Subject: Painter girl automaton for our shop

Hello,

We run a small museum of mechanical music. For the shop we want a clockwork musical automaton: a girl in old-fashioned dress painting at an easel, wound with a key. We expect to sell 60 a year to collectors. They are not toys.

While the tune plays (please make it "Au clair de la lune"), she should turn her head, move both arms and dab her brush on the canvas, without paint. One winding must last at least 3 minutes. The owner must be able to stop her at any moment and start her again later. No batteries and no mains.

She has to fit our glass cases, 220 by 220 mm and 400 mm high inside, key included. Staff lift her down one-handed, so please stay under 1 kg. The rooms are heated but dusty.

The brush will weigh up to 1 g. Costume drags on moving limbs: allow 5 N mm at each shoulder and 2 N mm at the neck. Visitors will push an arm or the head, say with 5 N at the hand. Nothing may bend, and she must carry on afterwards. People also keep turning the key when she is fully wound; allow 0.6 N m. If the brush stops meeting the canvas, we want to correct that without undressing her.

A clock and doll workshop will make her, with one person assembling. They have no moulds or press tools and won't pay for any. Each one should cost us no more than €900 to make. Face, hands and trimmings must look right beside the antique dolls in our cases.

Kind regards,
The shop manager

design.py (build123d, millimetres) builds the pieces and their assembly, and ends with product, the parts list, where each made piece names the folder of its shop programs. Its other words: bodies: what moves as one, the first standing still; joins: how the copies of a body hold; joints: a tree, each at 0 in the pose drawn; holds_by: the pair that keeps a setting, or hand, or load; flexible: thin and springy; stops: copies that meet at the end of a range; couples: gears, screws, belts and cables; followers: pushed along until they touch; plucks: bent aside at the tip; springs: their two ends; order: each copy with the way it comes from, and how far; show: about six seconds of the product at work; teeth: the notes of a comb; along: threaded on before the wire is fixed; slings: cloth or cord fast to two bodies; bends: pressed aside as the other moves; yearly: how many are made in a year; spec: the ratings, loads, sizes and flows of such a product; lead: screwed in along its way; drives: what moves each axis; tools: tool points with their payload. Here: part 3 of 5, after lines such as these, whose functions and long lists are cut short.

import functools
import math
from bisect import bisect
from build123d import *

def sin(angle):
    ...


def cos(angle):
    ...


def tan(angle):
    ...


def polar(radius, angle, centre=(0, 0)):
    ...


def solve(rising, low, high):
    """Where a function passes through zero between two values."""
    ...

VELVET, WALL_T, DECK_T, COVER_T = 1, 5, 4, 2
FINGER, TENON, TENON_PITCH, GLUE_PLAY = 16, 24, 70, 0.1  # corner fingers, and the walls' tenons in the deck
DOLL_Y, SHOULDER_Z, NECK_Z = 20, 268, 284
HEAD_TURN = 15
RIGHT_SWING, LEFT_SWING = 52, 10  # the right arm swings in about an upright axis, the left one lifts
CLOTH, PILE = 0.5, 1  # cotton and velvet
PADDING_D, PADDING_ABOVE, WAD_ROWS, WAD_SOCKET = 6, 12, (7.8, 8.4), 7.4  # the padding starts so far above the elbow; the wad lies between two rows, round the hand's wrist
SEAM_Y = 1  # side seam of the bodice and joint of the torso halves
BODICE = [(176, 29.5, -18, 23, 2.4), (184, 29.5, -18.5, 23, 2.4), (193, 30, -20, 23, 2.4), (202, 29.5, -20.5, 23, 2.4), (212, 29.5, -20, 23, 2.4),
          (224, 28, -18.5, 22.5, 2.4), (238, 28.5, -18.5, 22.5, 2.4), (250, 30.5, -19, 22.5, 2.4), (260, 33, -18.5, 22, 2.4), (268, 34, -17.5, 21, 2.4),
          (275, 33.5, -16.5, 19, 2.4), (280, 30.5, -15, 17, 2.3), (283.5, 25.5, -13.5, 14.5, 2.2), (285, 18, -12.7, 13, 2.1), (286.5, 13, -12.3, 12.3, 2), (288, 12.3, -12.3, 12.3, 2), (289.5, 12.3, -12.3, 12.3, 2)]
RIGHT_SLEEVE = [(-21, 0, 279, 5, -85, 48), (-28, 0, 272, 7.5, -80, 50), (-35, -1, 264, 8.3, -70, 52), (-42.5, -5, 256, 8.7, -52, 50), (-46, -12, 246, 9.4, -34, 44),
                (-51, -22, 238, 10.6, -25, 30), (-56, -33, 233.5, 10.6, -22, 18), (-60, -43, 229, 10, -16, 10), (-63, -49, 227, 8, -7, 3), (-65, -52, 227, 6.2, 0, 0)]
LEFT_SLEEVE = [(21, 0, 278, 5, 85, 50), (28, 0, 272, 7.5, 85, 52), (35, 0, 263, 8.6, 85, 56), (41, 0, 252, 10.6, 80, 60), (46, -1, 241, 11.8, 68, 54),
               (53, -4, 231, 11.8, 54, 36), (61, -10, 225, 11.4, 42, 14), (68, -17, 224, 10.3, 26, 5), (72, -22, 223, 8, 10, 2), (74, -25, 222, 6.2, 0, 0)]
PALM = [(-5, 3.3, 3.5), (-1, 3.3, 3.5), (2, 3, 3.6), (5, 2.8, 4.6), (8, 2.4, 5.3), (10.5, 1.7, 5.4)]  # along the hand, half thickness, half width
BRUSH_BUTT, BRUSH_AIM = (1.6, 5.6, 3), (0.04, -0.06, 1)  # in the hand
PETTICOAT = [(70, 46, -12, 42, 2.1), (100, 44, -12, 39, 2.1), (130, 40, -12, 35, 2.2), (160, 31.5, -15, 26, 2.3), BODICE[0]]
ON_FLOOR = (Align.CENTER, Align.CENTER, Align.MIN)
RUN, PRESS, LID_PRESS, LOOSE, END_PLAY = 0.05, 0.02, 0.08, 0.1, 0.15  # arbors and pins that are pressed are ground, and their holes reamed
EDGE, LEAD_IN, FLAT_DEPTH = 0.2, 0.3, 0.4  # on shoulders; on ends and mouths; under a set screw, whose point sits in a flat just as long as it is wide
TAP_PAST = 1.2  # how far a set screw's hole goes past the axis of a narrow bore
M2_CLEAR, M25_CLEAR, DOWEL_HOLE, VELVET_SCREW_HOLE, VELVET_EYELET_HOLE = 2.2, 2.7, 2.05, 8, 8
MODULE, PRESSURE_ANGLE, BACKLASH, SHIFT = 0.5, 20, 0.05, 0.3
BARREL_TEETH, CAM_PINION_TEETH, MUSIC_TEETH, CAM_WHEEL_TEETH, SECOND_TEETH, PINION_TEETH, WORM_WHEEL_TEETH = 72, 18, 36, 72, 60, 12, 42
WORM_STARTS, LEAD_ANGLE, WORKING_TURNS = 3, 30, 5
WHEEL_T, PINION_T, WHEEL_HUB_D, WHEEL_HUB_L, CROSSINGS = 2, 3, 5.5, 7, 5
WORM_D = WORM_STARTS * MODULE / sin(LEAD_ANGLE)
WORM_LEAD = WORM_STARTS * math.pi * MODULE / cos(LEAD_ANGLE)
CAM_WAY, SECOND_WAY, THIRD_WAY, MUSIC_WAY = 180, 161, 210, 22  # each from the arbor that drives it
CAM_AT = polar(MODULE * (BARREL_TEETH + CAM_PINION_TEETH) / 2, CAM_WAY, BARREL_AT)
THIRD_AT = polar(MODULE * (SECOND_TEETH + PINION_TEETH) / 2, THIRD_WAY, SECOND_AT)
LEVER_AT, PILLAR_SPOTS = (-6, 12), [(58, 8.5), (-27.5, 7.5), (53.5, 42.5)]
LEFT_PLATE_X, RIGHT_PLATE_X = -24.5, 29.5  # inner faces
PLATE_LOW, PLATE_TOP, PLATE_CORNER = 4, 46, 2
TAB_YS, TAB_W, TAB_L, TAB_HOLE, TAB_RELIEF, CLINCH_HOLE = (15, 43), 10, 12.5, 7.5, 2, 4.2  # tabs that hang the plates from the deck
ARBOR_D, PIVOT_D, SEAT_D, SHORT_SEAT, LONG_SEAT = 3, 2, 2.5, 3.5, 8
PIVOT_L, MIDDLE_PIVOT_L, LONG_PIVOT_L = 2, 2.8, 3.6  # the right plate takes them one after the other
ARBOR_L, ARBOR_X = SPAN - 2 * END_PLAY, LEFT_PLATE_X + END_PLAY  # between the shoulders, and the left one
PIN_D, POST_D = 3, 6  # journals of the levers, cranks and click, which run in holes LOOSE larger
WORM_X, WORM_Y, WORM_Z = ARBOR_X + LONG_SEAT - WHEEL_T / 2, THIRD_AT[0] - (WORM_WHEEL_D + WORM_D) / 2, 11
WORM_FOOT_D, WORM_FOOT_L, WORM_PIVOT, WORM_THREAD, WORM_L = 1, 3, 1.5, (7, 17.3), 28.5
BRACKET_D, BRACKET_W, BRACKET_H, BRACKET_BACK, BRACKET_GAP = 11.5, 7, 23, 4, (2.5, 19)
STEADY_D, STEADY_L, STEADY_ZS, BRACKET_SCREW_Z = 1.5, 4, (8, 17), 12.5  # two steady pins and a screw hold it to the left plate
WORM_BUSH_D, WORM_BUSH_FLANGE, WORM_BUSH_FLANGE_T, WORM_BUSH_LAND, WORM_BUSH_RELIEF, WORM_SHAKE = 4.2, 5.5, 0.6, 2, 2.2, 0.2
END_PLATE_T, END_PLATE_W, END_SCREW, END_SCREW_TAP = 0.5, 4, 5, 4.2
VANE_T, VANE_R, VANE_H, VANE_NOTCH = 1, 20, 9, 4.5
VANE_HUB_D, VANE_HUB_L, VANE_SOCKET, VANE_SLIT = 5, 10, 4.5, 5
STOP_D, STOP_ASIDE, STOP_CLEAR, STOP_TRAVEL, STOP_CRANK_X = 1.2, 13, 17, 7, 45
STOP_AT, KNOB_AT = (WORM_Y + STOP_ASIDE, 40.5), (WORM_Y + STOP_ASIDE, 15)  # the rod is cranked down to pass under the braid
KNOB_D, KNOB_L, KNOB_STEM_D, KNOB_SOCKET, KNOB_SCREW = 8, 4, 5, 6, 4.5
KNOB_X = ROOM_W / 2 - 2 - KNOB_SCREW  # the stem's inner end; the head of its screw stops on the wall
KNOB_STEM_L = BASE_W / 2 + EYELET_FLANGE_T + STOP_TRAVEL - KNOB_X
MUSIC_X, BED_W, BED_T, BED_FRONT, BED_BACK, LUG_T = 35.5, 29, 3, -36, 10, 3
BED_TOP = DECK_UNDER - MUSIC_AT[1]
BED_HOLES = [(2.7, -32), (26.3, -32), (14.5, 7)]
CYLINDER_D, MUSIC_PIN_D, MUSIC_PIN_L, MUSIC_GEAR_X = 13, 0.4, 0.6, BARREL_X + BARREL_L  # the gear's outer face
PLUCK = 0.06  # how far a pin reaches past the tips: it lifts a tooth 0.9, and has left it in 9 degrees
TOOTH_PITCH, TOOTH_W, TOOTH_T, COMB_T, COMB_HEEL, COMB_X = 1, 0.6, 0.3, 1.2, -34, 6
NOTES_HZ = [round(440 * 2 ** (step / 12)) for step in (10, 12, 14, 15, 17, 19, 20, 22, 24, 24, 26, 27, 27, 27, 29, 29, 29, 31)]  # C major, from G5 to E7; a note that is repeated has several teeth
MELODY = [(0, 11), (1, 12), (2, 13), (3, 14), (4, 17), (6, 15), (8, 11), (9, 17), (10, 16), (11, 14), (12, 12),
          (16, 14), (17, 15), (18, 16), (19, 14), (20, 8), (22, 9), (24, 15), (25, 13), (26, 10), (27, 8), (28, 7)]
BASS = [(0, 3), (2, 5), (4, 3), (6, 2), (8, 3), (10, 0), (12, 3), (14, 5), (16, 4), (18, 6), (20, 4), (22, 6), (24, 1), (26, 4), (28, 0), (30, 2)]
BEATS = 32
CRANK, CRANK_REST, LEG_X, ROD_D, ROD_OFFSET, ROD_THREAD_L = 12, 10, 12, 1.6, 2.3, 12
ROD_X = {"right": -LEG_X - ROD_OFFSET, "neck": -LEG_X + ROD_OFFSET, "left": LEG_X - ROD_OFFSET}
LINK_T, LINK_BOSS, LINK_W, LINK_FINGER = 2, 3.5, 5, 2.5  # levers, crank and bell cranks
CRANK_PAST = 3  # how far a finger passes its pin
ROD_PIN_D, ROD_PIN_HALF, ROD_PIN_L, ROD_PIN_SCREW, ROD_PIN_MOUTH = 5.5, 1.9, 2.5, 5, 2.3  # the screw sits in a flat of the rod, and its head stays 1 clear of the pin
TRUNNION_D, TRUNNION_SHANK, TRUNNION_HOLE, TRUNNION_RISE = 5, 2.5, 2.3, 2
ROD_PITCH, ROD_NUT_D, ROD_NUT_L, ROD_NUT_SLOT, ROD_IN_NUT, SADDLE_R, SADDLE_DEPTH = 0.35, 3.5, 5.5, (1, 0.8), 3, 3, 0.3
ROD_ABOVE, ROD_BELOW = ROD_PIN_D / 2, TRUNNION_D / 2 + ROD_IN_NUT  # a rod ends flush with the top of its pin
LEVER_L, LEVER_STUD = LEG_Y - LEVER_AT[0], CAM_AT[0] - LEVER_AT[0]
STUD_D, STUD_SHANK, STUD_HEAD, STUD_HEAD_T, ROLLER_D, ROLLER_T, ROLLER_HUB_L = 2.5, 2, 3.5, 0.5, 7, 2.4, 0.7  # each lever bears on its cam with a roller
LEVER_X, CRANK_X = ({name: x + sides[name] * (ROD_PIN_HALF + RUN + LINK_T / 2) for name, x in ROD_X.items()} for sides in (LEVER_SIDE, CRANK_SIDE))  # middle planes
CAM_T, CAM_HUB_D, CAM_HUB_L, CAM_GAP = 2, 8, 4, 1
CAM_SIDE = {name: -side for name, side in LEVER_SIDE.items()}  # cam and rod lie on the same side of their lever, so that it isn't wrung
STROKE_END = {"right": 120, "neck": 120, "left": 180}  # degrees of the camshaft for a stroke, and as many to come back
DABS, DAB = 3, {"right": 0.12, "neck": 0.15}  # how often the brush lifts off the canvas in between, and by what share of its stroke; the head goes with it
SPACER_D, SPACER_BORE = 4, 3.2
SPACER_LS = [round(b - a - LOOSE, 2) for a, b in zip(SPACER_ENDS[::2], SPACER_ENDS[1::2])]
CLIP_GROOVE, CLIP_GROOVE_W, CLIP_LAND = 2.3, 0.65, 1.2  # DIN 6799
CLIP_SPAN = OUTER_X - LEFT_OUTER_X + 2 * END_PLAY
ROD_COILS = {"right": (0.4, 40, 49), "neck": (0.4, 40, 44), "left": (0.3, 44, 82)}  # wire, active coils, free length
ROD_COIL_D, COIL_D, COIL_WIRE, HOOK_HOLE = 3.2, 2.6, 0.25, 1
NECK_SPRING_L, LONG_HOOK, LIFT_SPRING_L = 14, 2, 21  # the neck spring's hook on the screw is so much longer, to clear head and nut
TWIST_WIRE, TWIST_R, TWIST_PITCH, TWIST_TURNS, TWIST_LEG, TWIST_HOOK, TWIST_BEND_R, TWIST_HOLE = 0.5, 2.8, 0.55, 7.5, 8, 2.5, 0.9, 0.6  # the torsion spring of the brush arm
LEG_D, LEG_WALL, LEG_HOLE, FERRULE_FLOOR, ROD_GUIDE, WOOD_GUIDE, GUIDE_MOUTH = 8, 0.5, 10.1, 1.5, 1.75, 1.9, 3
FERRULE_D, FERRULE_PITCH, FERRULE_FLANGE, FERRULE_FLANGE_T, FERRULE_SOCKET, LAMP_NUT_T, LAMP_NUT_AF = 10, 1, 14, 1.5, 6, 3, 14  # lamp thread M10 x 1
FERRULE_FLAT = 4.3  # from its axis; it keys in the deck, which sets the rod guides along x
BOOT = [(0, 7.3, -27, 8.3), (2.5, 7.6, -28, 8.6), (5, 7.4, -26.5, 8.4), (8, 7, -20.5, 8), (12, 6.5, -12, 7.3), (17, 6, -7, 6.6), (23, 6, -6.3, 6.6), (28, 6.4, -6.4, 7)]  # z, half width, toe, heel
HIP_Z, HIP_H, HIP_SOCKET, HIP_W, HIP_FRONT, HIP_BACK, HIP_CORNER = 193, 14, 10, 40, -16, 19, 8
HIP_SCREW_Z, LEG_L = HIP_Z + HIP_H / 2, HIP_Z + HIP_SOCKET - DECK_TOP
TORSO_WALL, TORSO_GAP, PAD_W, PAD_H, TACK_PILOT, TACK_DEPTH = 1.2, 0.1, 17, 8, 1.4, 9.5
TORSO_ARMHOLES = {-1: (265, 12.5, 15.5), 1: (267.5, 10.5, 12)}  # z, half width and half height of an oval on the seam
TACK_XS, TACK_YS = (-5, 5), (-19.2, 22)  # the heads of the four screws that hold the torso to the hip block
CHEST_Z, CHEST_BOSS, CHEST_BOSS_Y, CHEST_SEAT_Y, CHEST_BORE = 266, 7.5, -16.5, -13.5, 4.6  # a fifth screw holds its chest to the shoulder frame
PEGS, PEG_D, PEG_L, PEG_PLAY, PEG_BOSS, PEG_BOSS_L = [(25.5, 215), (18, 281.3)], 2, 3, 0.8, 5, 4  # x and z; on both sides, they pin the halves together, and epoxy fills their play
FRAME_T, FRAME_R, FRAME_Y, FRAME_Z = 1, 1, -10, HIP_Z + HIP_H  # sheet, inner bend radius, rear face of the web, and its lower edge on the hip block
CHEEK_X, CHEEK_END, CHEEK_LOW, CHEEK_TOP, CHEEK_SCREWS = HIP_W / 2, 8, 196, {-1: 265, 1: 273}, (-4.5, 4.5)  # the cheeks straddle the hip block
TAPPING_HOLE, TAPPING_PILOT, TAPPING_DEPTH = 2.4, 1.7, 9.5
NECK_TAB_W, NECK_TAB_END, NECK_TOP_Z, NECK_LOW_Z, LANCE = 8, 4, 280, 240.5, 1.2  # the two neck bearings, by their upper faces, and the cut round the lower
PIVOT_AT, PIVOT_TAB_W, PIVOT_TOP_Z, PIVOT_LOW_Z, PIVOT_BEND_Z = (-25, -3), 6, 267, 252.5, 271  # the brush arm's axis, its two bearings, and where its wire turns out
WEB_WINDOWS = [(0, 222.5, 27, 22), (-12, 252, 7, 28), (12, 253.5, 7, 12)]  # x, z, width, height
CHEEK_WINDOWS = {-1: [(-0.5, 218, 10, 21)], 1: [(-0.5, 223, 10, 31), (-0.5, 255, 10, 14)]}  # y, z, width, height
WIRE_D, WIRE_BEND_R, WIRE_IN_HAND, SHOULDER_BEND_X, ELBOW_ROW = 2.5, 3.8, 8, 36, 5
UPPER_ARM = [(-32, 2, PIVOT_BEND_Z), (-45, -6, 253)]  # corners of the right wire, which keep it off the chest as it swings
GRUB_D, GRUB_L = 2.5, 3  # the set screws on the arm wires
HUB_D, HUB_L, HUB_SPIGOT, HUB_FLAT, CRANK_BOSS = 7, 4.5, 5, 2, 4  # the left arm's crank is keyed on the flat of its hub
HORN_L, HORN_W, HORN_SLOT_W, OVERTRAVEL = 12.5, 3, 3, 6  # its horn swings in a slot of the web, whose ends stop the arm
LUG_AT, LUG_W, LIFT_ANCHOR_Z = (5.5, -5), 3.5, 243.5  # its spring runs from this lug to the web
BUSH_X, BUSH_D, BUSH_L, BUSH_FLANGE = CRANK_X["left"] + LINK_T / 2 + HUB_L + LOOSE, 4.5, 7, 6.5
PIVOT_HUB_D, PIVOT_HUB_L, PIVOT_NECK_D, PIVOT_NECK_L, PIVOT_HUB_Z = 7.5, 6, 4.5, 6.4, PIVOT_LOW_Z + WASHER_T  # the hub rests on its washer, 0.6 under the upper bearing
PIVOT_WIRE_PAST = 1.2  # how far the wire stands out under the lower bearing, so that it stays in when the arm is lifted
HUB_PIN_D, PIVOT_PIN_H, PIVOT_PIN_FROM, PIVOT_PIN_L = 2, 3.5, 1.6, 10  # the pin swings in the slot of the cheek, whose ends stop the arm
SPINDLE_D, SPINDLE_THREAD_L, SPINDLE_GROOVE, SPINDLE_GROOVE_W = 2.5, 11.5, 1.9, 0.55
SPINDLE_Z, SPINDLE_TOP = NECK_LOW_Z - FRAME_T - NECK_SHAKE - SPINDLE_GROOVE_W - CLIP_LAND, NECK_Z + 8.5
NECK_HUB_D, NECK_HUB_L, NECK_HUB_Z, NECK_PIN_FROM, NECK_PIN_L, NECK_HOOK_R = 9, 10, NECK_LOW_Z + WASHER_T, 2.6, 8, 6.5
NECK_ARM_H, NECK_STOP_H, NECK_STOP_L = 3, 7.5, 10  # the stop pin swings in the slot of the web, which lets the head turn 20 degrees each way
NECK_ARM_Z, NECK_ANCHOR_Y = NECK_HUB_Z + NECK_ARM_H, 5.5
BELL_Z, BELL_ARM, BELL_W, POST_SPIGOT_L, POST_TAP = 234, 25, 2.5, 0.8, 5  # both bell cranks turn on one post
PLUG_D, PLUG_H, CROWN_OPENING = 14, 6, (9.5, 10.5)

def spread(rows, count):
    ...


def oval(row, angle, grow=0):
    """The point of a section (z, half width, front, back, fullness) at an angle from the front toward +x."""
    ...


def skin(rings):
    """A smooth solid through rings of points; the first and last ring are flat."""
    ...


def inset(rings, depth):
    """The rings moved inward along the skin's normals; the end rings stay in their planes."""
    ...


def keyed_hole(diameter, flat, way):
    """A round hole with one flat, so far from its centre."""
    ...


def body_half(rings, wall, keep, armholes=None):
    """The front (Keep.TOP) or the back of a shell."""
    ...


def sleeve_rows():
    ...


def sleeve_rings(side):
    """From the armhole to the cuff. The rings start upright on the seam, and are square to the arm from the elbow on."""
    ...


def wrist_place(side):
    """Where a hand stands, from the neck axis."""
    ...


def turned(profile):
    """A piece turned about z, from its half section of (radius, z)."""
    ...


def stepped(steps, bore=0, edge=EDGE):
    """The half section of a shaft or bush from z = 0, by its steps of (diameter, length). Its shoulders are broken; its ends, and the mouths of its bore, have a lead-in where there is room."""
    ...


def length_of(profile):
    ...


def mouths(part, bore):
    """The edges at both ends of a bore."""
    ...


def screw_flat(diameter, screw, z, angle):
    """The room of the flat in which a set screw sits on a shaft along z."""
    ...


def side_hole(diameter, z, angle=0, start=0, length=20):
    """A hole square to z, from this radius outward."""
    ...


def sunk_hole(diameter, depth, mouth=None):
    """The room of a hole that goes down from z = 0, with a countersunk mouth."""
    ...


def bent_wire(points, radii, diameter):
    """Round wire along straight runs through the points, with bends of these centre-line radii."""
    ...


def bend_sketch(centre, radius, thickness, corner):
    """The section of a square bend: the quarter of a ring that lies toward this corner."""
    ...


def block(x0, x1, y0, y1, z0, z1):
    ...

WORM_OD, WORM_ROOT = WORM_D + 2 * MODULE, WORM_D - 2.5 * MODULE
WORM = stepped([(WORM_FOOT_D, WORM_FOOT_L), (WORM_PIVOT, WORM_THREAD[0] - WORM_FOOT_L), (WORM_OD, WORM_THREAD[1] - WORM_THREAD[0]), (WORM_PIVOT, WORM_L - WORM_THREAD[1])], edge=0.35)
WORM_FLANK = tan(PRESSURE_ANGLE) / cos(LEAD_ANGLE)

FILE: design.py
WORM_GROOVE = WORM_LEAD / WORM_STARTS / 2 + BACKLASH - 2.5 * MODULE * WORM_FLANK  # its width at the root
WORM_MESH = THIRD_AT[1] - WORM_Z  # here a groove lies on +x


def make_worm():
    """Three steep starts, right-handed, so that the wheel can drive it even when the oil has dried."""
    depth = (WORM_OD - WORM_ROOT) / 2 + 0.1
    section = Face(Wire.make_polygon([(WORM_ROOT / 2 + d, 0, side * (WORM_GROOVE / 2 + d * WORM_FLANK)) for d, side in ((0, -1), (depth, -1), (depth, 1), (0, 1))]))
    groove = Solid.sweep(section, Wire([Edge.make_helix(WORM_LEAD, WORM_LEAD, WORM_D / 2)]), is_frenet=True)
    with BuildPart() as worm:
        add(turned(WORM))
        for k in range(-2 * WORM_STARTS, 2 * WORM_STARTS):
            add(groove.moved(Pos(0, 0, WORM_MESH + k * WORM_LEAD / WORM_STARTS - WORM_LEAD / 4) * Rot(Z=-90)), mode=Mode.SUBTRACT)
    return worm.part


BRACKET_X = LEFT_PLATE_X - WORM_X  # its back
BUSH_SCREW_Z = (BRACKET_GAP[1] + BRACKET_H) / 2


def make_governor_bracket():
    """A C about the worm's axis: the foot runs in the lower jaw, and the worm goes in through the bush's hole in the upper one."""
    with BuildPart() as bracket:
        add(block(BRACKET_X, BRACKET_X + BRACKET_D, -BRACKET_W / 2, BRACKET_W / 2, 0, BRACKET_H))
        add(block(BRACKET_X + BRACKET_BACK, BRACKET_D, -BRACKET_W, BRACKET_W, *BRACKET_GAP), mode=Mode.SUBTRACT)
        Hole((WORM_FOOT_D + RUN) / 2)
        with Locations((0, 0, BRACKET_H)):
            add(sunk_hole(WORM_BUSH_D, BRACKET_H - BRACKET_GAP[1]), mode=Mode.SUBTRACT)
        with Locations((-END_SCREW, 0)):
            Cylinder(2 / 2, END_SCREW_TAP, align=ON_FLOOR, mode=Mode.SUBTRACT)  # M2
        add([side_hole(2, BUSH_SCREW_Z), side_hole(2, BRACKET_SCREW_Z, 180)], mode=Mode.SUBTRACT)  # M2
        add([side_hole(STEADY_D - PRESS, z, 0, BRACKET_X, BRACKET_BACK) for z in STEADY_ZS], mode=Mode.SUBTRACT)
    return bracket.part


WORM_BUSH_L = BRACKET_H - WORM_THREAD[1] - WORM_SHAKE
WORM_BUSH = stepped([(WORM_BUSH_FLANGE, WORM_BUSH_FLANGE_T), (WORM_BUSH_D - PRESS, WORM_BUSH_L)], WORM_PIVOT + RUN, 0.15)


def make_worm_bush():
    """It slips into the bracket, and bears only near the vane."""
    with BuildPart() as bush:
        add(turned(WORM_BUSH))
        with Locations((0, 0, WORM_BUSH_LAND)):
            Cylinder(WORM_BUSH_RELIEF / 2, WORM_BUSH_L, align=ON_FLOOR, mode=Mode.SUBTRACT)
    return bush.part


def make_end_plate():
    """Hard strip that takes the worm's thrust."""
    with BuildPart() as plate:
        with BuildSketch():
            with Locations((END_SCREW / 2, 0)):
                SlotCenterToCenter(END_SCREW, END_PLATE_W)
            Circle(M2_CLEAR / 2, mode=Mode.SUBTRACT)
        extrude(amount=END_PLATE_T)
    return plate.part


VANE_HUB = stepped([(VANE_HUB_D, VANE_HUB_L)])


def make_vane_hub():
    """It bottoms on the end of the worm, and the vane stands in its slit."""
    with BuildPart() as hub:
        add(turned(VANE_HUB))
        with Locations(Plane.XY.rotated((180, 0, 0))):
            add(sunk_hole(WORM_PIVOT + RUN, VANE_SOCKET), mode=Mode.SUBTRACT)
        add(side_hole(2, VANE_SOCKET / 2, -90, -TAP_PAST), mode=Mode.SUBTRACT)  # M2
        with Locations((0, 0, VANE_HUB_L)):
            Box(2 * VANE_HUB_D, VANE_T + RUN, 2 * VANE_SLIT, mode=Mode.SUBTRACT)
    return hub.part


def make_vane():
    """The notch sits over the hub, and its top, on y = 0, in the slit."""
    with BuildPart() as vane:
        with BuildSketch():
            with Locations((0, VANE_H / 2 - VANE_NOTCH)):
                RectangleRounded(2 * VANE_R, VANE_H, 0.5)
            Rectangle(VANE_HUB_D + LOOSE, VANE_H, align=(Align.CENTER, Align.MAX), mode=Mode.SUBTRACT)
        extrude(amount=VANE_T)
    return vane.part


def rod(diameter, length, bore=0):
    with BuildPart() as stock:
        Cylinder(diameter / 2, length, align=ON_FLOOR)
        if bore:
            Hole(bore / 2)
    return stock.part


STOP_ROD = [(WORM_X + STOP_CLEAR, 0, STOP_AT[1]), (STOP_CRANK_X, 0, STOP_AT[1]), (STOP_CRANK_X, 0, KNOB_AT[1]), (KNOB_X + KNOB_SOCKET, 0, KNOB_AT[1])]
STOP_ROD_RADII = [2 * STOP_D] * 2


def make_stop_rod():
    return bent_wire(STOP_ROD, STOP_ROD_RADII, STOP_D)


STOP_KNOB = stepped([(KNOB_STEM_D, KNOB_STEM_L), (KNOB_D, KNOB_L)], edge=0.5)


def make_stop_knob():
    with BuildPart() as knob:
        add(turned(STOP_KNOB))
        with Locations(Plane.XY.rotated((180, 0, 0))):
            add(sunk_hole(STOP_D + LOOSE, KNOB_SOCKET, GUIDE_MOUTH), mode=Mode.SUBTRACT)
        add(side_hole(2, KNOB_SCREW, start=-TAP_PAST), mode=Mode.SUBTRACT)  # M2
    return knob.part


# ---- Music movement
def meshed(way, driver_teeth, teeth):
    """How a gear is turned that lies this way from a driver with a tooth on +y."""
    return way + 180 + (180 + way * driver_teeth) / teeth


COMB_TIP = PLUCK - CYLINDER_D / 2 - MUSIC_PIN_L
MUSIC_GEAR_TURN = meshed(MUSIC_WAY, BARREL_TEETH, MUSIC_TEETH) % (360 / MUSIC_TEETH) - 90  # the way of its set screw


def tooth_length(hz):
    """Of a steel tongue that rings at this pitch."""
    return math.sqrt(0.1615 * 5.11e6 * TOOTH_T / hz)


def make_music_bedplate():
    with BuildPart() as bed:
        with BuildSketch(Plane.XY.offset(BED_TOP)):
            with Locations((BED_W / 2, (BED_FRONT + BED_BACK) / 2)):
                RectangleRounded(BED_W, BED_BACK - BED_FRONT, 2)
            with Locations((BED_W / 2, -11)):
                RectangleRounded(BED_W - 10, 24, 2, mode=Mode.SUBTRACT)
            with Locations(*BED_HOLES):
                Circle(2.5 / 2, mode=Mode.SUBTRACT)  # M2.5
        extrude(amount=-BED_T)
        with BuildSketch(Plane.YZ, Plane.YZ.offset(BED_W - LUG_T)):
            Circle(3.5)
            Rectangle(7, BED_TOP - 1, align=(Align.CENTER, Align.MIN))
            Circle((ARBOR_D + RUN) / 2, mode=Mode.SUBTRACT)
        extrude(amount=LUG_T)
        add(block(COMB_X, BED_W - COMB_X, COMB_HEEL, COMB_HEEL + 7, TOOTH_T / 2, BED_TOP - 1))
    return bed.part


def make_music_comb():
    with BuildPart() as comb:
        for k, hz in enumerate(NOTES_HZ):
            x, root = COMB_X + k * TOOTH_PITCH, COMB_TIP - tooth_length(hz)
            add([block(x - TOOTH_PITCH / 2, x + TOOTH_PITCH / 2, COMB_HEEL, root, TOOTH_T / 2 - COMB_T, TOOTH_T / 2), block(x - TOOTH_W / 2, x + TOOTH_W / 2, root, COMB_TIP, -TOOTH_T / 2, TOOTH_T / 2)])
        with Locations(*((BED_W / 2 + side * 4.5, COMB_HEEL + 3.5, TOOTH_T / 2 - COMB_T - 1.6) for side in (-1, 1))):
            Cylinder(2.6, 1.6, align=ON_FLOOR)  # the heads of its two screws
            Box(0.7, 6, 1.4, mode=Mode.SUBTRACT)
    return comb.part

def make_music_cylinder():
    """It lies along x, with its shaft run on through the right plate to take the gear."""
    with BuildPart() as cylinder:
        add(Solid.make_cylinder(CYLINDER_D / 2, BED_W - 2 * (LUG_T + END_PLAY), Plane.YZ.offset(LUG_T + END_PLAY)))
        end = MUSIC_GEAR_X - WHEEL_T - CAM_HUB_L - MUSIC_X
        add(Solid.make_cylinder(ARBOR_D / 2, BED_W - end, Plane.YZ.offset(end)))
        add(screw_flat(ARBOR_D, 2, end + CAM_HUB_L / 2, MUSIC_GEAR_TURN).moved(Plane.YZ.location), mode=Mode.SUBTRACT)
        ways = [(tooth, 180 - 360 * (beat + 1) / BEATS) for beat, tooth in MELODY + BASS]
        add([Solid.make_cylinder(MUSIC_PIN_D / 2, 2 * MUSIC_PIN_L, Plane((COMB_X + tooth * TOOTH_PITCH, *polar(CYLINDER_D / 2 - MUSIC_PIN_L, a)), z_dir=(0, cos(a), sin(a)))) for tooth, a in ways])
    return cylinder.part


# ---- Cams, levers and rods
def pin_gap(name, heading, tilt):
    """How far the pin of the brush arm or the neck, at this heading, stands in front of its bell crank's upright arm."""
    centre = Vector(*PIVOT_AT, PIVOT_HUB_Z + PIVOT_PIN_H) if name == "right" else Vector(0, 0, NECK_ARM_Z)
    normal = Vector(*polar(1, heading)).cross(Vector(0, -sin(tilt), cos(tilt))).normalized()
    edges = [Vector(CRANK_X[name] + side * LINK_T / 2, *polar(-BELL_W / 2, tilt, (0, BELL_Z))) for side in (-1, 1)]
    return min((edge - centre).dot(normal) * math.copysign(1, normal.Y) for edge in edges) - HUB_PIN_D / 2


# The headings of both pins at rest, and how each crank stands at rest and at the end of its stroke
PIVOT_PIN_WAY = round(solve(lambda heading: -pin_gap("right", heading, CRANK_REST), -45, 45), 1)
NECK_ARM_WAY = round(solve(lambda heading: pin_gap("neck", heading, -CRANK_REST), 135, 225), 1)
CRANK_ENDS = {"right": (CRANK_REST, solve(lambda tilt: -pin_gap("right", PIVOT_PIN_WAY + RIGHT_SWING, tilt), -20, 20)),
              "neck": (-CRANK_REST, solve(lambda tilt: -pin_gap("neck", NECK_ARM_WAY + 2 * HEAD_TURN, tilt), -20, 20)),
              "left": (CRANK_REST, CRANK_REST - LEFT_SWING)}


def rod_height(name, turn):
    """How far a rod stands above its middle when the camshaft has turned so far. She turns to the canvas, dabs, and turns away."""
    away, reach = min(turn, 360 - turn), STROKE_END[name]
    share = (1 - cos(180 * min(away / reach, 1))) / 2
    if away > reach:
        share -= DAB[name] * (1 - cos(360 * DABS * (turn - reach) / (360 - 2 * reach))) / 2
    rest, end = CRANK_ENDS[name]
    return CRANK * (tan(rest) * (1 - share) + tan(end) * share)


def lever_angle(name, turn):
    """How a lever stands; its rod is pulled as it sinks."""
    return math.degrees(math.asin(rod_height(name, turn) / LEVER_L))


def cam_point(name, turn):
    """Where the cam touches its lever's roller, in the cam's own plane."""
    def stud(at):
        y, z = polar(LEVER_STUD, lever_angle(name, at % 360), LEVER_AT)
        return Vector(y - CAM_AT[0], z - CAM_AT[1]).rotate(Axis.Z, -at)

    touch = stud(turn) + (stud(turn + 0.1) - stud(turn - 0.1)).normalized().rotate(Axis.Z, -90) * (ROLLER_D / 2)
    return Vector(CAM_SIDE[name] * touch.X, touch.Y)


def cam(name):
    """The hub lies below z = 0, with a set screw on -y."""
    with BuildPart() as disc:
        with BuildSketch():
            with BuildLine():
                Spline(*(cam_point(name, turn) for turn in range(0, 360, 2)), periodic=True)
            make_face()
        extrude(amount=CAM_T, dir=(0, 0, 1))
        Cylinder(CAM_HUB_D / 2, CAM_HUB_L, align=(Align.CENTER, Align.CENTER, Align.MAX))
        Hole((ARBOR_D + RUN) / 2)
        chamfer(mouths(disc, ARBOR_D + RUN), LEAD_IN)
        add(side_hole(2, -CAM_HUB_L / 2, -90), mode=Mode.SUBTRACT)  # M2
    return disc.part


def make_right_arm_cam():
    return cam("right")


def make_left_arm_cam():
    return cam("left")


def make_neck_cam():
    return cam("neck")


def link_sketch():
    """A crank's arm along x. It ends in a finger that lies on a rod's pin, and can lift off it."""
    face, back, tip = PIN_D / 2, PIN_D / 2 + LINK_FINGER, CRANK + CRANK_PAST
    with BuildSketch() as arm:
        Polygon((0, -LINK_W / 2), (CRANK - 7, -LINK_W / 2), (CRANK - 2.5, face), (tip, face), (tip, back), (CRANK - 6, back), (0, LINK_W / 2), align=None)
        fillet([v for v in arm.vertices() if v.X > 0], 1)
        Circle(LINK_BOSS)
    return arm.sketch


def link(sketch, holes):
    with BuildPart() as part:
        extrude(sketch, LINK_T)
        for at, diameter, _ in holes:
            with Locations(at):
                Hole(diameter / 2)
    return part.part


LEVER_HOLES = [((0, 0), PIN_D + LOOSE, "drill"), ((LEVER_STUD, 0), STUD_SHANK, "ream"), ((LEVER_L, TRUNNION_RISE), TRUNNION_SHANK, "ream")]
CRANK_HOLES = [(LUG_AT, HOOK_HOLE, "drill")]
BELL_HOLES = [((0, 0), PIN_D + RUN, "ream")]


def lever_sketch():
    with BuildSketch() as lever:
        Circle(LINK_BOSS)
        for (start, *_), (end, *_) in zip(LEVER_HOLES, LEVER_HOLES[1:]):
            SlotCenterPoint((Vector(start) + Vector(end)) / 2, end, LINK_W)
    return lever.sketch


def crank_sketch():
    with BuildSketch() as crank:
        add(link_sketch())
        Circle(CRANK_BOSS)
        SlotCenterPoint((-HORN_L / 2, 0), (0, 0), HORN_W)
        SlotCenterPoint((LUG_AT[0] / 2, LUG_AT[1] / 2), LUG_AT, LUG_W)
        add(keyed_hole(HUB_SPIGOT, HUB_FLAT + RUN, 90 - CRANK_REST), mode=Mode.SUBTRACT)
    return crank.sketch


def bell_crank_sketch():
    with BuildSketch() as bell:
        add(link_sketch())
        SlotCenterPoint((0, BELL_ARM / 2), (0, BELL_ARM), BELL_W)
    return bell.sketch


def make_follower_lever():
    return link(lever_sketch(), LEVER_HOLES)


def make_shoulder_crank():
    return link(crank_sketch(), CRANK_HOLES)


def make_bell_crank():
    return link(bell_crank_sketch(), BELL_HOLES)


FOLLOWER_ROLLER = stepped([(STUD_HEAD, ROLLER_HUB_L), (ROLLER_D, ROLLER_T)], STUD_D + RUN, 0.1)
FOLLOWER_STUD = stepped([(STUD_SHANK + PRESS, LINK_T), (STUD_D, ROLLER_HUB_L + ROLLER_T + 2 * LOOSE), (STUD_HEAD, STUD_HEAD_T)], edge=0.1)


def make_follower_roller():
    return turned(FOLLOWER_ROLLER)


def make_follower_stud():
    """It is pressed into the lever up to its shoulder, and its head keeps the roller on."""
    return turned(FOLLOWER_STUD)


LEVER_SHAFT = stepped([(PIN_D, CLIP_LAND), (CLIP_GROOVE, CLIP_GROOVE_W), (PIN_D, CLIP_SPAN), (CLIP_GROOVE, CLIP_GROOVE_W), (PIN_D, CLIP_LAND)], edge=0.3)


def make_lever_shaft():
    return turned(LEVER_SHAFT)


def make_short_spacer():
    return rod(SPACER_D, SPACER_LS[0], SPACER_BORE)


def make_middle_spacer():
    return rod(SPACER_D, SPACER_LS[2], SPACER_BORE)


def make_long_spacer():
    return rod(SPACER_D, SPACER_LS[3], SPACER_BORE)


def make_neck_spring():
    return rod(COIL_D, NECK_SPRING_L, COIL_D - 2 * COIL_WIRE)


def make_left_arm_spring():
    return rod(COIL_D, LIFT_SPRING_L, COIL_D - 2 * COIL_WIRE)


# Torsion spring: a hook that stands in the hub, coils that rise from -x, and a leg that leaves on +x toward +y
TWIST_TOP = TWIST_TURNS * TWIST_PITCH
TWIST_HOOK_ENDS = [(-TWIST_R, TWIST_BEND_R, -TWIST_HOOK), (-TWIST_R, TWIST_BEND_R, 0), (-TWIST_R, -TWIST_WIRE, 0)]
TWIST_TURN = round(-solve(lambda a: TWIST_R * cos(a) + TWIST_LEG * sin(a) + TWIST_WIRE / 2 + PIVOT_AT[0] + CHEEK_X + FRAME_T, 0, 45), 1)  # so its leg lies on the cheek
TWIST_HOLE_AT = tuple(Vector(TWIST_HOOK_ENDS[0]).rotate(Axis.Z, TWIST_TURN))[:2]


def make_right_arm_spring():
    """It is wound tighter as the arm leaves the canvas."""
    with BuildPart() as spring:
        with Locations((0, 0, -TWIST_WIRE / 2 - 0.02)):
            add(rod(2 * TWIST_R + TWIST_WIRE + 0.04, TWIST_TOP + TWIST_WIRE + 0.04, 2 * TWIST_R - TWIST_WIRE - 0.04))
        add(bent_wire(TWIST_HOOK_ENDS, [TWIST_BEND_R], TWIST_WIRE))
        add(Solid.make_cylinder(TWIST_WIRE / 2, TWIST_LEG, Plane((TWIST_R, 0, TWIST_TOP), z_dir=(0, 1, 0))))
    return spring.part


ROD_PIN = stepped([(ROD_PIN_D, 2 * ROD_PIN_HALF), (PIN_D, ROD_PIN_L)], edge=0.15)
ROD_TRUNNION = stepped([(TRUNNION_SHANK + PRESS, LINK_T), (TRUNNION_D, RUN + 2 * ROD_PIN_HALF)], edge=0.15)
TRUNNION_HOLE_Z = LINK_T + RUN + ROD_PIN_HALF
ROD_NUT = [(ROD_D / 2, 0), (ROD_NUT_D / 2 - EDGE, 0), (ROD_NUT_D / 2, EDGE), (ROD_NUT_D / 2, ROD_NUT_L), (ROD_D / 2, ROD_NUT_L)]  # M1.6


def make_rod_pin():
    """A rod passes through its head. One screw sits in the rod's flat, and its head keeps the finger on the pin."""
    with BuildPart() as pin:
        add(turned(ROD_PIN))
        with Locations((0, 0, length_of(ROD_PIN))):
            add(sunk_hole(2, length_of(ROD_PIN), ROD_PIN_MOUTH), mode=Mode.SUBTRACT)  # M2
        add(side_hole(ROD_D + LOOSE, ROD_PIN_HALF, 180, -ROD_PIN_D), mode=Mode.SUBTRACT)
    return pin.part


def make_rod_trunnion():
    """A barrel, pressed into the end of a lever with its hole upright."""
    with BuildPart() as trunnion:
        add(turned(ROD_TRUNNION))
        add(side_hole(TRUNNION_HOLE, TRUNNION_HOLE_Z, 90, -TRUNNION_D), mode=Mode.SUBTRACT)
    return trunnion.part


def make_rod_nut():
    """A sleeve nut with a screwdriver's slot below, and two crossed saddles on top."""
    with BuildPart() as sleeve_nut:
        add(turned(ROD_NUT))
        Box(2 * ROD_NUT_D, *ROD_NUT_SLOT, align=ON_FLOOR, mode=Mode.SUBTRACT)
        for across in (Plane.XZ, Plane.YZ):
            with BuildSketch(across):
                with Locations((0, ROD_NUT_L - SADDLE_DEPTH + SADDLE_R)):
                    Circle(SADDLE_R)
            extrude(amount=ROD_NUT_D, both=True, mode=Mode.SUBTRACT)
    return sleeve_nut.part


def rod_ends(name):
    """The heights of a rod's trunnion and pin."""
    return [z + rod_height(name, 0) for z in (LEVER_AT[1] + TRUNNION_RISE, SHOULDER_Z if name == "left" else BELL_Z)]


ROD_LS = {name: round(rod_ends(name)[1] - rod_ends(name)[0] + ROD_ABOVE + ROD_BELOW, 2) for name in ROD_X}
ROD_SPRING_LS = {name: round(rod_ends(name)[1] - ROD_PIN_D / 2 - FRAME_Z, 2) for name in ROD_X}  # from the hip block to the pin


def rod_spring(name):
    return rod(ROD_COIL_D, ROD_SPRING_LS[name], ROD_COIL_D - 2 * ROD_COILS[name][0])


def make_brush_rod_spring():
    return rod_spring("right")


def make_neck_rod_spring():
    return rod_spring("neck")


def make_arm_rod_spring():
    return rod_spring("left")


def rod_flat(name):
    return screw_flat(ROD_D, 2, ROD_LS[name] - ROD_ABOVE, 0)


def pull_rod(name):
    """Its lower end is threaded M1.6. The flat on +x takes the screw of its pin, so that it can neither slide nor turn there."""
    with BuildPart() as wire:
        add(turned(stepped([(ROD_D, ROD_LS[name])])))
        add(rod_flat(name), mode=Mode.SUBTRACT)
    return wire.part


def make_neck_rod():
    """The brush arm has one too."""
    return pull_rod("neck")


def make_arm_rod():
    return pull_rod("left")


# ---- Skeleton of the figure
FERRULE_BELOW = DECK_T + LAMP_NUT_T + EDGE
FERRULE = stepped([(FERRULE_D, FERRULE_BELOW), (FERRULE_FLANGE, FERRULE_FLANGE_T), (FERRULE_D, FERRULE_SOCKET - FERRULE_FLANGE_T)])
FERRULE_L = FERRULE_BELOW + FERRULE_SOCKET


def make_leg_ferrule():
    """Its floor is the lower guide of the rods."""
    with BuildPart() as ferrule:
        add(turned(FERRULE))
        with Locations((0, 0, FERRULE_L)):
            CounterBoreHole(LEG_D / 2 - LEG_WALL, (LEG_D + LOOSE) / 2, FERRULE_SOCKET, FERRULE_L - FERRULE_FLOOR)
        add(block(-FERRULE_D, FERRULE_D, FERRULE_FLAT, FERRULE_D, 0, FERRULE_BELOW), mode=Mode.SUBTRACT)
        with Locations(Plane.XY.rotated((180, 0, 0))), GridLocations(2 * ROD_OFFSET, 0, 2, 1):
            add(sunk_hole(ROD_GUIDE, FERRULE_FLOOR, GUIDE_MOUTH), mode=Mode.SUBTRACT)
    return ferrule.part


def make_leg_tube():
    return rod(LEG_D, LEG_L, LEG_D - 2 * LEG_WALL)


def make_boot():
    with BuildPart() as boot:
        add(skin([[Vector(half * sin(a), (toe + heel) / 2 + (heel - toe) / 2 * cos(a), z) for a in range(360, 0, -15)] for z, half, toe, heel in spread(BOOT, 24)]))
        Hole((LEG_D + 0.2) / 2)
        Cylinder((FERRULE_D + 0.3) / 2, FERRULE_SOCKET - 1, align=ON_FLOOR, mode=Mode.SUBTRACT)
    return boot.part


def hip_sketch():
    with BuildSketch() as plan:
        with Locations((0, (HIP_FRONT + HIP_BACK) / 2)):
            RectangleRounded(HIP_W, HIP_BACK - HIP_FRONT, HIP_CORNER)
    return plan.sketch


# Pilots of the hip block: mouth, the way in, diameter, depth
HIP_PILOTS = [*(((side * HIP_W / 2, y, HIP_H / 2), (-side, 0, 0), TAPPING_PILOT, TAPPING_DEPTH) for side in (-1, 1) for y in CHEEK_SCREWS),
              *(((x, y, HIP_H / 2), (0, way, 0), TACK_PILOT, TACK_DEPTH) for x in TACK_XS for y, way in ((HIP_FRONT, 1), (HIP_BACK, -1)))]


def make_hip_block():
    """It is lowered over the ends of the rods, which stand out of the legs."""
    with BuildPart() as hips:
        extrude(hip_sketch(), HIP_H)
        with Locations((-LEG_X, CRANK), (LEG_X, CRANK)):
            Cylinder((LEG_D + LOOSE) / 2, HIP_SOCKET, align=ON_FLOOR, mode=Mode.SUBTRACT)
        with Locations(*(Plane((x, CRANK, HIP_SOCKET), z_dir=(0, 0, -1)) for x in ROD_X.values())):
            add(sunk_hole(WOOD_GUIDE, HIP_H, GUIDE_MOUTH), mode=Mode.SUBTRACT)
        add([Solid.make_cylinder(d / 2, depth, Plane(at, z_dir=way)) for at, way, d, depth in HIP_PILOTS], mode=Mode.SUBTRACT)
    return hips.part


FRAME_BEND = FRAME_R + FRAME_T
FRAME_FOLD = math.pi / 2 * (FRAME_R + 0.38 * FRAME_T)
NECK_TAB_FLAT = FRAME_FOLD + NECK_TAB_END - FRAME_Y - FRAME_R  # each lower bearing is lanced from the sheet above it
PIVOT_TAB_L = -PIVOT_AT[0] - CHEEK_X - FRAME_BEND  # from the end of the bend to the hole
HORN_SLOT = [SHOULDER_Z + (FRAME_Y - FRAME_T) * tan(a) + side * HORN_W / 2 / cos(a) for a, side in ((CRANK_REST + OVERTRAVEL, -1), (CRANK_REST - LEFT_SWING - OVERTRAVEL, 1))]
# Holes of the frame: centre on an outer face, the way in, diameter, finish
FRAME_HOLES = [((CHEEK_X + FRAME_T, 0, SHOULDER_Z), (-1, 0, 0), BUSH_D, "drill"), ((-CHEEK_X - FRAME_T, 0, BELL_Z), (1, 0, 0), PIN_D, "drill"),
               ((CHEEK_X + FRAME_T, NECK_ANCHOR_Y, NECK_ARM_Z), (-1, 0, 0), HOOK_HOLE, "drill"), ((CRANK_X["left"], FRAME_Y - FRAME_T, LIFT_ANCHOR_Z), (0, 1, 0), HOOK_HOLE, "drill"),
               ((0, FRAME_Y - FRAME_T, CHEST_Z), (0, 1, 0), TAPPING_PILOT, "drill"),
               *(((0, 0, z), (0, 0, -1), SPINDLE_D + LOOSE, "drill") for z in (NECK_TOP_Z, NECK_LOW_Z)), *(((*PIVOT_AT, z), (0, 0, -1), WIRE_D + LOOSE, "drill") for z in (PIVOT_TOP_Z, PIVOT_LOW_Z)),
               *(((side * (CHEEK_X + FRAME_T), y, HIP_SCREW_Z), (-side, 0, 0), TAPPING_HOLE, "drill") for side in (-1, 1) for y in CHEEK_SCREWS)]


def frame_openings(windows, *lanced):
    """Windows, and the cuts round a tab that is given by the middle of its root, its width and its flat length."""
    with BuildSketch() as openings:
        for across, z, width, height in windows:
            with Locations((across, z)):
                RectangleRounded(width, height, PLATE_CORNER)
        for across, z, width, length in lanced:
            with Locations((across, z)):
                Rectangle(width, length + LANCE, align=(Align.CENTER, Align.MIN))
            with Locations(*((across + side * (width + LANCE) / 2, z - 1) for side in (-1, 1))):
                Rectangle(LANCE, length + LANCE + 1, align=(Align.CENTER, Align.MIN))
    return openings.sketch


def frame_web_sketch():
    """The web in x and z, up to where each flange starts to bend."""
    edge, neck = CHEEK_X - FRAME_R, NECK_TAB_W / 2
    with BuildSketch() as web:
        Polygon((-edge, FRAME_Z), (edge, FRAME_Z), (edge, CHEEK_TOP[1] + 1), (neck, NECK_TOP_Z - 4), (neck, NECK_TOP_Z - FRAME_BEND),
                (-neck, NECK_TOP_Z - FRAME_BEND), (-neck, NECK_TOP_Z - 4), (-edge, CHEEK_TOP[-1] + 4), align=None)
        add(frame_openings(WEB_WINDOWS, (0, NECK_LOW_Z - FRAME_BEND, NECK_TAB_W, NECK_TAB_FLAT)), mode=Mode.SUBTRACT)
        with Locations((CRANK_X["left"], HORN_SLOT[0])):
            Rectangle(HORN_SLOT_W, HORN_SLOT[1] - HORN_SLOT[0], align=(Align.CENTER, Align.MIN), mode=Mode.SUBTRACT)
    return web.sketch


def cheek_sketch(side):
    """A cheek in y and z, from where its bend ends."""
    start, lanced = FRAME_Y + FRAME_R, [(PIVOT_AT[1], PIVOT_LOW_Z - FRAME_BEND, PIVOT_TAB_W, FRAME_FOLD + PIVOT_TAB_L + PIVOT_TAB_W / 2)] * (side < 0)
    with BuildSketch() as cheek:
        Polygon((start, FRAME_Z), (start + 1, FRAME_Z), (start + 1, CHEEK_LOW), (CHEEK_END, CHEEK_LOW), (CHEEK_END, CHEEK_TOP[side]), (start, CHEEK_TOP[side]), align=None)
        fillet([v for v in cheek.vertices() if v.X == CHEEK_END or v.Y == CHEEK_LOW], PLATE_CORNER)
        add(frame_openings(CHEEK_WINDOWS[side], *lanced), mode=Mode.SUBTRACT)
    return cheek.sketch


def pivot_tab_sketch():
    """A bearing of the brush arm about its hole, with its root toward +x."""
    with BuildSketch() as tab:
        Circle(PIVOT_TAB_W / 2)
        Rectangle(PIVOT_TAB_L, PIVOT_TAB_W, align=(Align.MIN, Align.CENTER))
    return tab.sketch


def make_shoulder_frame():
    """A channel that stands on the hip block. The neck's bearings are bent back from its web, and the brush arm's out from its right cheek."""
    start = FRAME_Y + FRAME_R
    with BuildPart() as frame:
        extrude(Plane.XZ.offset(-FRAME_Y) * frame_web_sketch(), FRAME_T, dir=(0, -1, 0))
        for z in (NECK_LOW_Z, NECK_TOP_Z):
            extrude(Plane.YZ * bend_sketch((start, z - FRAME_BEND), FRAME_R, FRAME_T, (-1, 1)), NECK_TAB_W / 2, both=True)
            add(block(-NECK_TAB_W / 2, NECK_TAB_W / 2, start, NECK_TAB_END, z, z - FRAME_T))
        for side, top in CHEEK_TOP.items():
            extrude(Plane.XY.offset(FRAME_Z) * bend_sketch((side * (CHEEK_X - FRAME_R), start), FRAME_R, FRAME_T, (side, -1)), top - FRAME_Z)
            extrude(Plane.YZ.offset(side * CHEEK_X) * cheek_sketch(side), FRAME_T, dir=(side, 0, 0))
        for z in (PIVOT_LOW_Z, PIVOT_TOP_Z):
            extrude(Plane.XZ.offset(-PIVOT_AT[1]) * bend_sketch((-CHEEK_X - FRAME_BEND, z - FRAME_BEND), FRAME_R, FRAME_T, (1, 1)), PIVOT_TAB_W / 2, both=True)
            extrude(Pos(*PIVOT_AT, z) * pivot_tab_sketch(), FRAME_T, dir=(0, 0, -1))
        add([Solid.make_cylinder(d / 2, FRAME_T, Plane(at, z_dir=way)) for at, way, d, _ in FRAME_HOLES], mode=Mode.SUBTRACT)
    return frame.part


SHOULDER_BUSH = stepped([(BUSH_FLANGE, CHEEK_X - BUSH_X), (BUSH_D - RUN, BUSH_L - CHEEK_X + BUSH_X)], WIRE_D + LOOSE)
SET_COLLAR = stepped([(HUB_D, HUB_L), (HUB_SPIGOT - RUN, LINK_T)], WIRE_D + RUN)
SHOULDER_HUB = stepped([(PIVOT_HUB_D, PIVOT_HUB_L), (PIVOT_NECK_D, PIVOT_NECK_L)], WIRE_D + RUN)
BELL_SPAN = CRANK_X["neck"] - CRANK_X["right"] + LINK_T + LOOSE + END_PLAY  # from the post's flange to its clip
BELL_POST_H = CRANK_X["right"] - (LINK_T + LOOSE) / 2 + CHEEK_X
BELL_POST = stepped([(PIN_D - RUN, POST_SPIGOT_L), (POST_D, BELL_POST_H), (PIN_D, BELL_SPAN), (CLIP_GROOVE, CLIP_GROOVE_W), (PIN_D, CLIP_LAND)], edge=0.3)
LINK_SPACER = stepped([(POST_D, SPACER_LS[1] + RUN)], PIN_D + LOOSE)
NECK_SPINDLE = stepped([(SPINDLE_D, CLIP_LAND), (SPINDLE_GROOVE, SPINDLE_GROOVE_W), (SPINDLE_D, SPINDLE_TOP - SPINDLE_Z - CLIP_LAND - SPINDLE_GROOVE_W)], edge=0.3)
NECK_HUB = stepped([(NECK_HUB_D, NECK_HUB_L)], SPINDLE_D + RUN)
NECK_PINS = [(NECK_ARM_H, NECK_ARM_WAY + HEAD_TURN), (NECK_STOP_H, 270)]  # height and way of the arm and the stop pin
HEAD_PLUG = stepped([(PLUG_D, PLUG_H)], SPINDLE_D + LOOSE, 0.4)


def make_shoulder_bush():
    return turned(SHOULDER_BUSH)


def make_set_collar():
    """Also the hub of the left arm's crank, which is soldered on its spigot."""
    with BuildPart() as collar:
        add(turned(SET_COLLAR))
        add(block(HUB_FLAT, HUB_D, -HUB_D, HUB_D, HUB_L, HUB_L + LINK_T), mode=Mode.SUBTRACT)
        add(side_hole(GRUB_D, HUB_L / 2), mode=Mode.SUBTRACT)  # M2.5
    return collar.part


def make_shoulder_hub():
    """It holds the brush arm's wire between its two bearings, and carries the pin and the spring."""
    with BuildPart() as hub:
        add(turned(SHOULDER_HUB))
        add(side_hole(GRUB_D, PIVOT_PIN_H, 90), mode=Mode.SUBTRACT)  # M2.5
        add(side_hole(HUB_PIN_D - PRESS, PIVOT_PIN_H, PIVOT_PIN_WAY), mode=Mode.SUBTRACT)
        with Locations((*TWIST_HOLE_AT, PIVOT_HUB_L)):
            Cylinder(TWIST_HOLE / 2, TWIST_HOOK, align=(Align.CENTER, Align.CENTER, Align.MAX), mode=Mode.SUBTRACT)
    return hub.part


def make_bell_crank_post():
    with BuildPart() as post:
        add(turned(BELL_POST))
        Cylinder(2 / 2, POST_TAP, align=ON_FLOOR, mode=Mode.SUBTRACT)  # M2
    return post.part


def make_link_spacer():
    """Between the two bell cranks, and between their levers."""
    return turned(LINK_SPACER)


def make_neck_spindle():
    with BuildPart() as spindle:
        add(turned(NECK_SPINDLE))
        add(screw_flat(SPINDLE_D, 2, NECK_ARM_Z - SPINDLE_Z, 90), mode=Mode.SUBTRACT)
    return spindle.part


def make_neck_hub():
    """Its arm lies against the bell crank, and the stop pin is on -y. On +y is the set screw, on which the spring is hooked between head and lock nut."""
    with BuildPart() as hub:
        add(turned(NECK_HUB))
        add(side_hole(2, NECK_ARM_H, 90), mode=Mode.SUBTRACT)  # M2
        add([side_hole(HUB_PIN_D - PRESS, z, angle) for z, angle in NECK_PINS], mode=Mode.SUBTRACT)
    return hub.part


def make_head_plug():
    return turned(HEAD_PLUG)


def arm_wire_points(side):
    """The shoulder shaft runs on as the arm's core, through elbow and wrist."""
    if side > 0:
        shaft = [(CRANK_X["left"] - LINK_T / 2, 0, SHOULDER_Z), (SHOULDER_BEND_X, 0, SHOULDER_Z), LEFT_SLEEVE[ELBOW_ROW][:3]]
    else:
        shaft = [(*PIVOT_AT, PIVOT_LOW_Z - FRAME_T - PIVOT_WIRE_PAST), (*PIVOT_AT, PIVOT_BEND_Z), *UPPER_ARM, RIGHT_SLEEVE[ELBOW_ROW][:3]]
    return [*shaft, *(tuple((wrist_place(side) * Pos(0, 0, z)).position) for z in (-11, PALM[0][0] + WIRE_IN_HAND))]


def arm_core(side):
    points = arm_wire_points(side)
    return bent_wire(points, [WIRE_BEND_R] * (len(points) - 2), WIRE_D)


# The flat on each wire, by a place on the wire's axis whose x points to it
WIRE_FLATS = {-1: Plane((*PIVOT_AT, PIVOT_HUB_Z + PIVOT_PIN_H), x_dir=(0, 1, 0), z_dir=(0, 0, 1)), 1: Plane((BUSH_X - LOOSE - HUB_L / 2, 0, SHOULDER_Z), x_dir=(0, 0, 1), z_dir=(1, 0, 0))}


def arm_wire(side):
    with BuildPart() as wire:
        add(arm_core(side))
        with Locations(WIRE_FLATS[side]):
            add(screw_flat(WIRE_D, GRUB_D, 0, 0), mode=Mode.SUBTRACT)
    return wire.part


def make_right_arm_wire():
    return arm_wire(-1)


def make_left_arm_wire():
    return arm_wire(1)


def padding(side):
    """Felt strip, wound thinly on the wire, and at the wrist to a wad that fills the sleeve."""
    upper, elbow, wrist = (Vector(p) for p in arm_wire_points(side)[-4:-1])
    socket = wrist_place(side) * Pos(0, 0, PALM[0][0] - GLUE_PLAY)
    with BuildPart() as felt:
        add(bent_wire([elbow + (upper - elbow).normalized() * PADDING_ABOVE, elbow, wrist, wrist_place(side).position], [WIRE_BEND_R] * 2, PADDING_D))
        add(skin(inset([ring for row, ring in zip(sleeve_rows(), sleeve_rings(side)) if WAD_ROWS[0] <= row <= WAD_ROWS[1]], CLOTH + 0.03)))
        with Locations(socket * Pos(0, 0, -2)):
            Cylinder(WAD_SOCKET / 2 + 1, 4, align=ON_FLOOR)
        with Locations(socket):
            Cylinder(WAD_SOCKET / 2, WIRE_IN_HAND + 2, align=ON_FLOOR, mode=Mode.SUBTRACT)
        add(arm_core(side), mode=Mode.SUBTRACT)
    return felt.part


def make_right_arm_padding():
    return padding(-1)


def make_left_arm_padding():
    return padding(1)


def on_seam(way):
    """The places of the pegs, with z pointing to the back (way = 1) or the front."""
    return [Plane((side * x, SEAM_Y, z), z_dir=(0, way, 0)) for x, z in PEGS for side in (-1, 1)]

def torso_half(keep, face, head):
    way = math.copysign(1, face)
    rings = [[oval(row, 7.5 * k - 180) for k in range(48)] for row in spread(BODICE, 49)[1:-2]]
    with BuildPart() as half:
        add(body_half(inset(rings, CLOTH + TORSO_GAP), TORSO_WALL, keep))
        for side, (z, wide, high) in TORSO_ARMHOLES.items():
            with BuildSketch(Plane.YZ.offset(side * CHEEK_X)):
                with Locations((SEAM_Y, z)):
                    Ellipse(wide, high)
            extrude(amount=side * CHEEK_X, mode=Mode.SUBTRACT)
        add(block(-PAD_W / 2, PAD_W / 2, face, head - way * 0.5, HIP_SCREW_Z - PAD_H / 2, HIP_SCREW_Z + PAD_H / 2))
        with Locations(*(Plane((x, head, HIP_SCREW_Z), z_dir=(0, way, 0)) for x in TACK_XS)):
            CounterSinkHole(M2_CLEAR / 2, 4.1 / 2, 2 * PAD_H, 90)
        with Locations(*on_seam(way)):
            Cylinder(PEG_BOSS / 2, PEG_BOSS_L, align=ON_FLOOR)
    return half.part


def make_torso_front():
    with BuildPart() as front:
        add(torso_half(Keep.TOP, HIP_FRONT, TACK_YS[0]))
        with Locations(*on_seam(1)):
            add(turned([(0, 0), (PEG_D / 2, 0), (PEG_D / 2, PEG_L - LEAD_IN), (PEG_D / 2 - LEAD_IN, PEG_L), (0, PEG_L)]))
        with Locations(Plane((0, FRAME_Y - FRAME_T, CHEST_Z), z_dir=(0, -1, 0))):
            Cylinder(CHEST_BOSS / 2, FRAME_Y - FRAME_T - CHEST_BOSS_Y, align=ON_FLOOR)
            Cylinder(TAPPING_HOLE / 2, CHEST_BOSS, align=ON_FLOOR, mode=Mode.SUBTRACT)
        with Locations(Plane((0, CHEST_SEAT_Y, CHEST_Z), z_dir=(0, -1, 0))):
            Cylinder(CHEST_BORE / 2, CHEST_BOSS, align=ON_FLOOR, mode=Mode.SUBTRACT)
    return front.part


def make_torso_back():
    with BuildPart() as back:
        add(torso_half(Keep.BOTTOM, HIP_BACK, TACK_YS[1]))
        with Locations(*on_seam(1)):
            Cylinder((PEG_D + PEG_PLAY) / 2, PEG_BOSS_L, align=ON_FLOOR, mode=Mode.SUBTRACT)
    return back.part


@functools.cache
def petticoat_rings():
    return [[oval(row, a) for a in range(-180, 180, 10)] for row in spread(PETTICOAT, 24)]


def make_petticoat_front():
    return body_half(petticoat_rings(), CLOTH, Keep.TOP)


def make_petticoat_back():
    return body_half(petticoat_rings(), CLOTH, Keep.BOTTOM)


# ---- Standard parts
def pan_screw(d, length, head, height):
    with BuildPart() as screw:
        add(turned([(0, -length), (0.38 * d, -length), (d / 2, 0.12 * d - length), (d / 2, 0), (head / 2, 0), (head / 2, 0.45 * height), (0.3 * head, height), (0, height)]))
        with Locations((0, 0, height)), PolarLocations(0, 2, angular_range=180):
            Box(0.5 * head, 0.12 * head, height, mode=Mode.SUBTRACT)
    return screw.part


def wood_screw(d, length):
    with BuildPart() as screw:
        add(turned([(0, -length), (0.1, -length), (d / 2, 1.2 * d - length), (d / 2, -d / 2), (d, 0), (0, 0)]))
        Box(2 * d, 0.25 * d, 0.5 * d, mode=Mode.SUBTRACT)
    return screw.part


def set_screw(d, length):
    with BuildPart() as screw:
        add(turned([(0, -length), (0.38 * d, -length), (d / 2, 0.12 * d - length), (d / 2, 0), (0, 0)]))
        with BuildSketch():
            RegularPolygon(0.45 * d / 2, 6, major_radius=False)
        extrude(amount=-0.4 * length, mode=Mode.SUBTRACT)
    return screw.part


def nut(d, flats, height):
    with BuildPart() as part:
        with BuildSketch():
            RegularPolygon(flats / 2, 6, major_radius=False, rotation=30)
            Circle(d / 2, mode=Mode.SUBTRACT)
        extrude(amount=height)
    return part.part


def clinch_nut():
    return turned([(1.25, -0.9), (CLINCH_HOLE / 2, -0.9), (CLINCH_HOLE / 2, 0), (3.15, 0), (3.15, 1.5), (1.25, 1.5)])


def dowel(d, length):
    return turned(stepped([(d, length)], edge=d / 10))


def e_clip(groove, outside, thickness):
    with BuildPart() as clip:
        with BuildSketch():
            Circle(outside / 2)
            Circle(groove / 2, mode=Mode.SUBTRACT)
            Rectangle(outside, 0.8 * groove, align=(Align.MIN, Align.CENTER), mode=Mode.SUBTRACT)
        extrude(amount=thickness)
    return clip.part


# ---- Places
def on_x(x, at, turn=0, way=1):
    """The place of a piece whose z runs along x (way = 1) or against it, through (y, z), with its own x turned from +y toward +z."""
    return Plane((x, *at), x_dir=(0, cos(turn), sin(turn)), z_dir=(way, 0, 0)).location


def radial(radius, angle, z):
    """The place of a pin or set screw whose z points away from a hub's axis."""
    return Plane((*polar(radius, angle), z), z_dir=(cos(angle), sin(angle), 0)).location


def between(start, end, length, nearer=0):
    """The place of a rod or coil that lies between two points, and so much nearer to the end than to the start."""
    way = (Vector(end) - Vector(start)).normalized()
    return Plane((Vector(start) + Vector(end) - way * (length - nearer)) / 2, z_dir=way).location


def point(place, x=0, y=0, z=0):
    return [round(v, 3) for v in (place * Pos(x, y, z)).position]


DOLL = Pos(0, DOLL_Y, 0)
NECK = DOLL * Rot(Z=-HEAD_TURN)
HEAD = NECK * Pos(0, 0, NECK_Z)
NECK_HUB_PLACE = NECK * Pos(0, 0, NECK_HUB_Z)
WRISTS = {side: DOLL * wrist_place(side) for side in (-1, 1)}
BRUSH_PLACE = WRISTS[-1] * Plane(BRUSH_BUTT, z_dir=BRUSH_AIM).location
LEFT_SEAT, RIGHT_SEAT = ARBOR_X + SHORT_SEAT, ARBOR_X + ARBOR_L - SHORT_SEAT  # the shoulders on which wheels and pinions stop
RIGHT_PIVOT_X = ARBOR_X + ARBOR_L + PIVOT_L
GOVERNOR = Pos(WORM_X, WORM_Y, WORM_Z)
VANE_HUB_PLACE = GOVERNOR * Pos(0, 0, WORM_L - VANE_SOCKET)
END_PLATE_PLACE = GOVERNOR * Pos(-END_SCREW, 0, -END_PLATE_T)
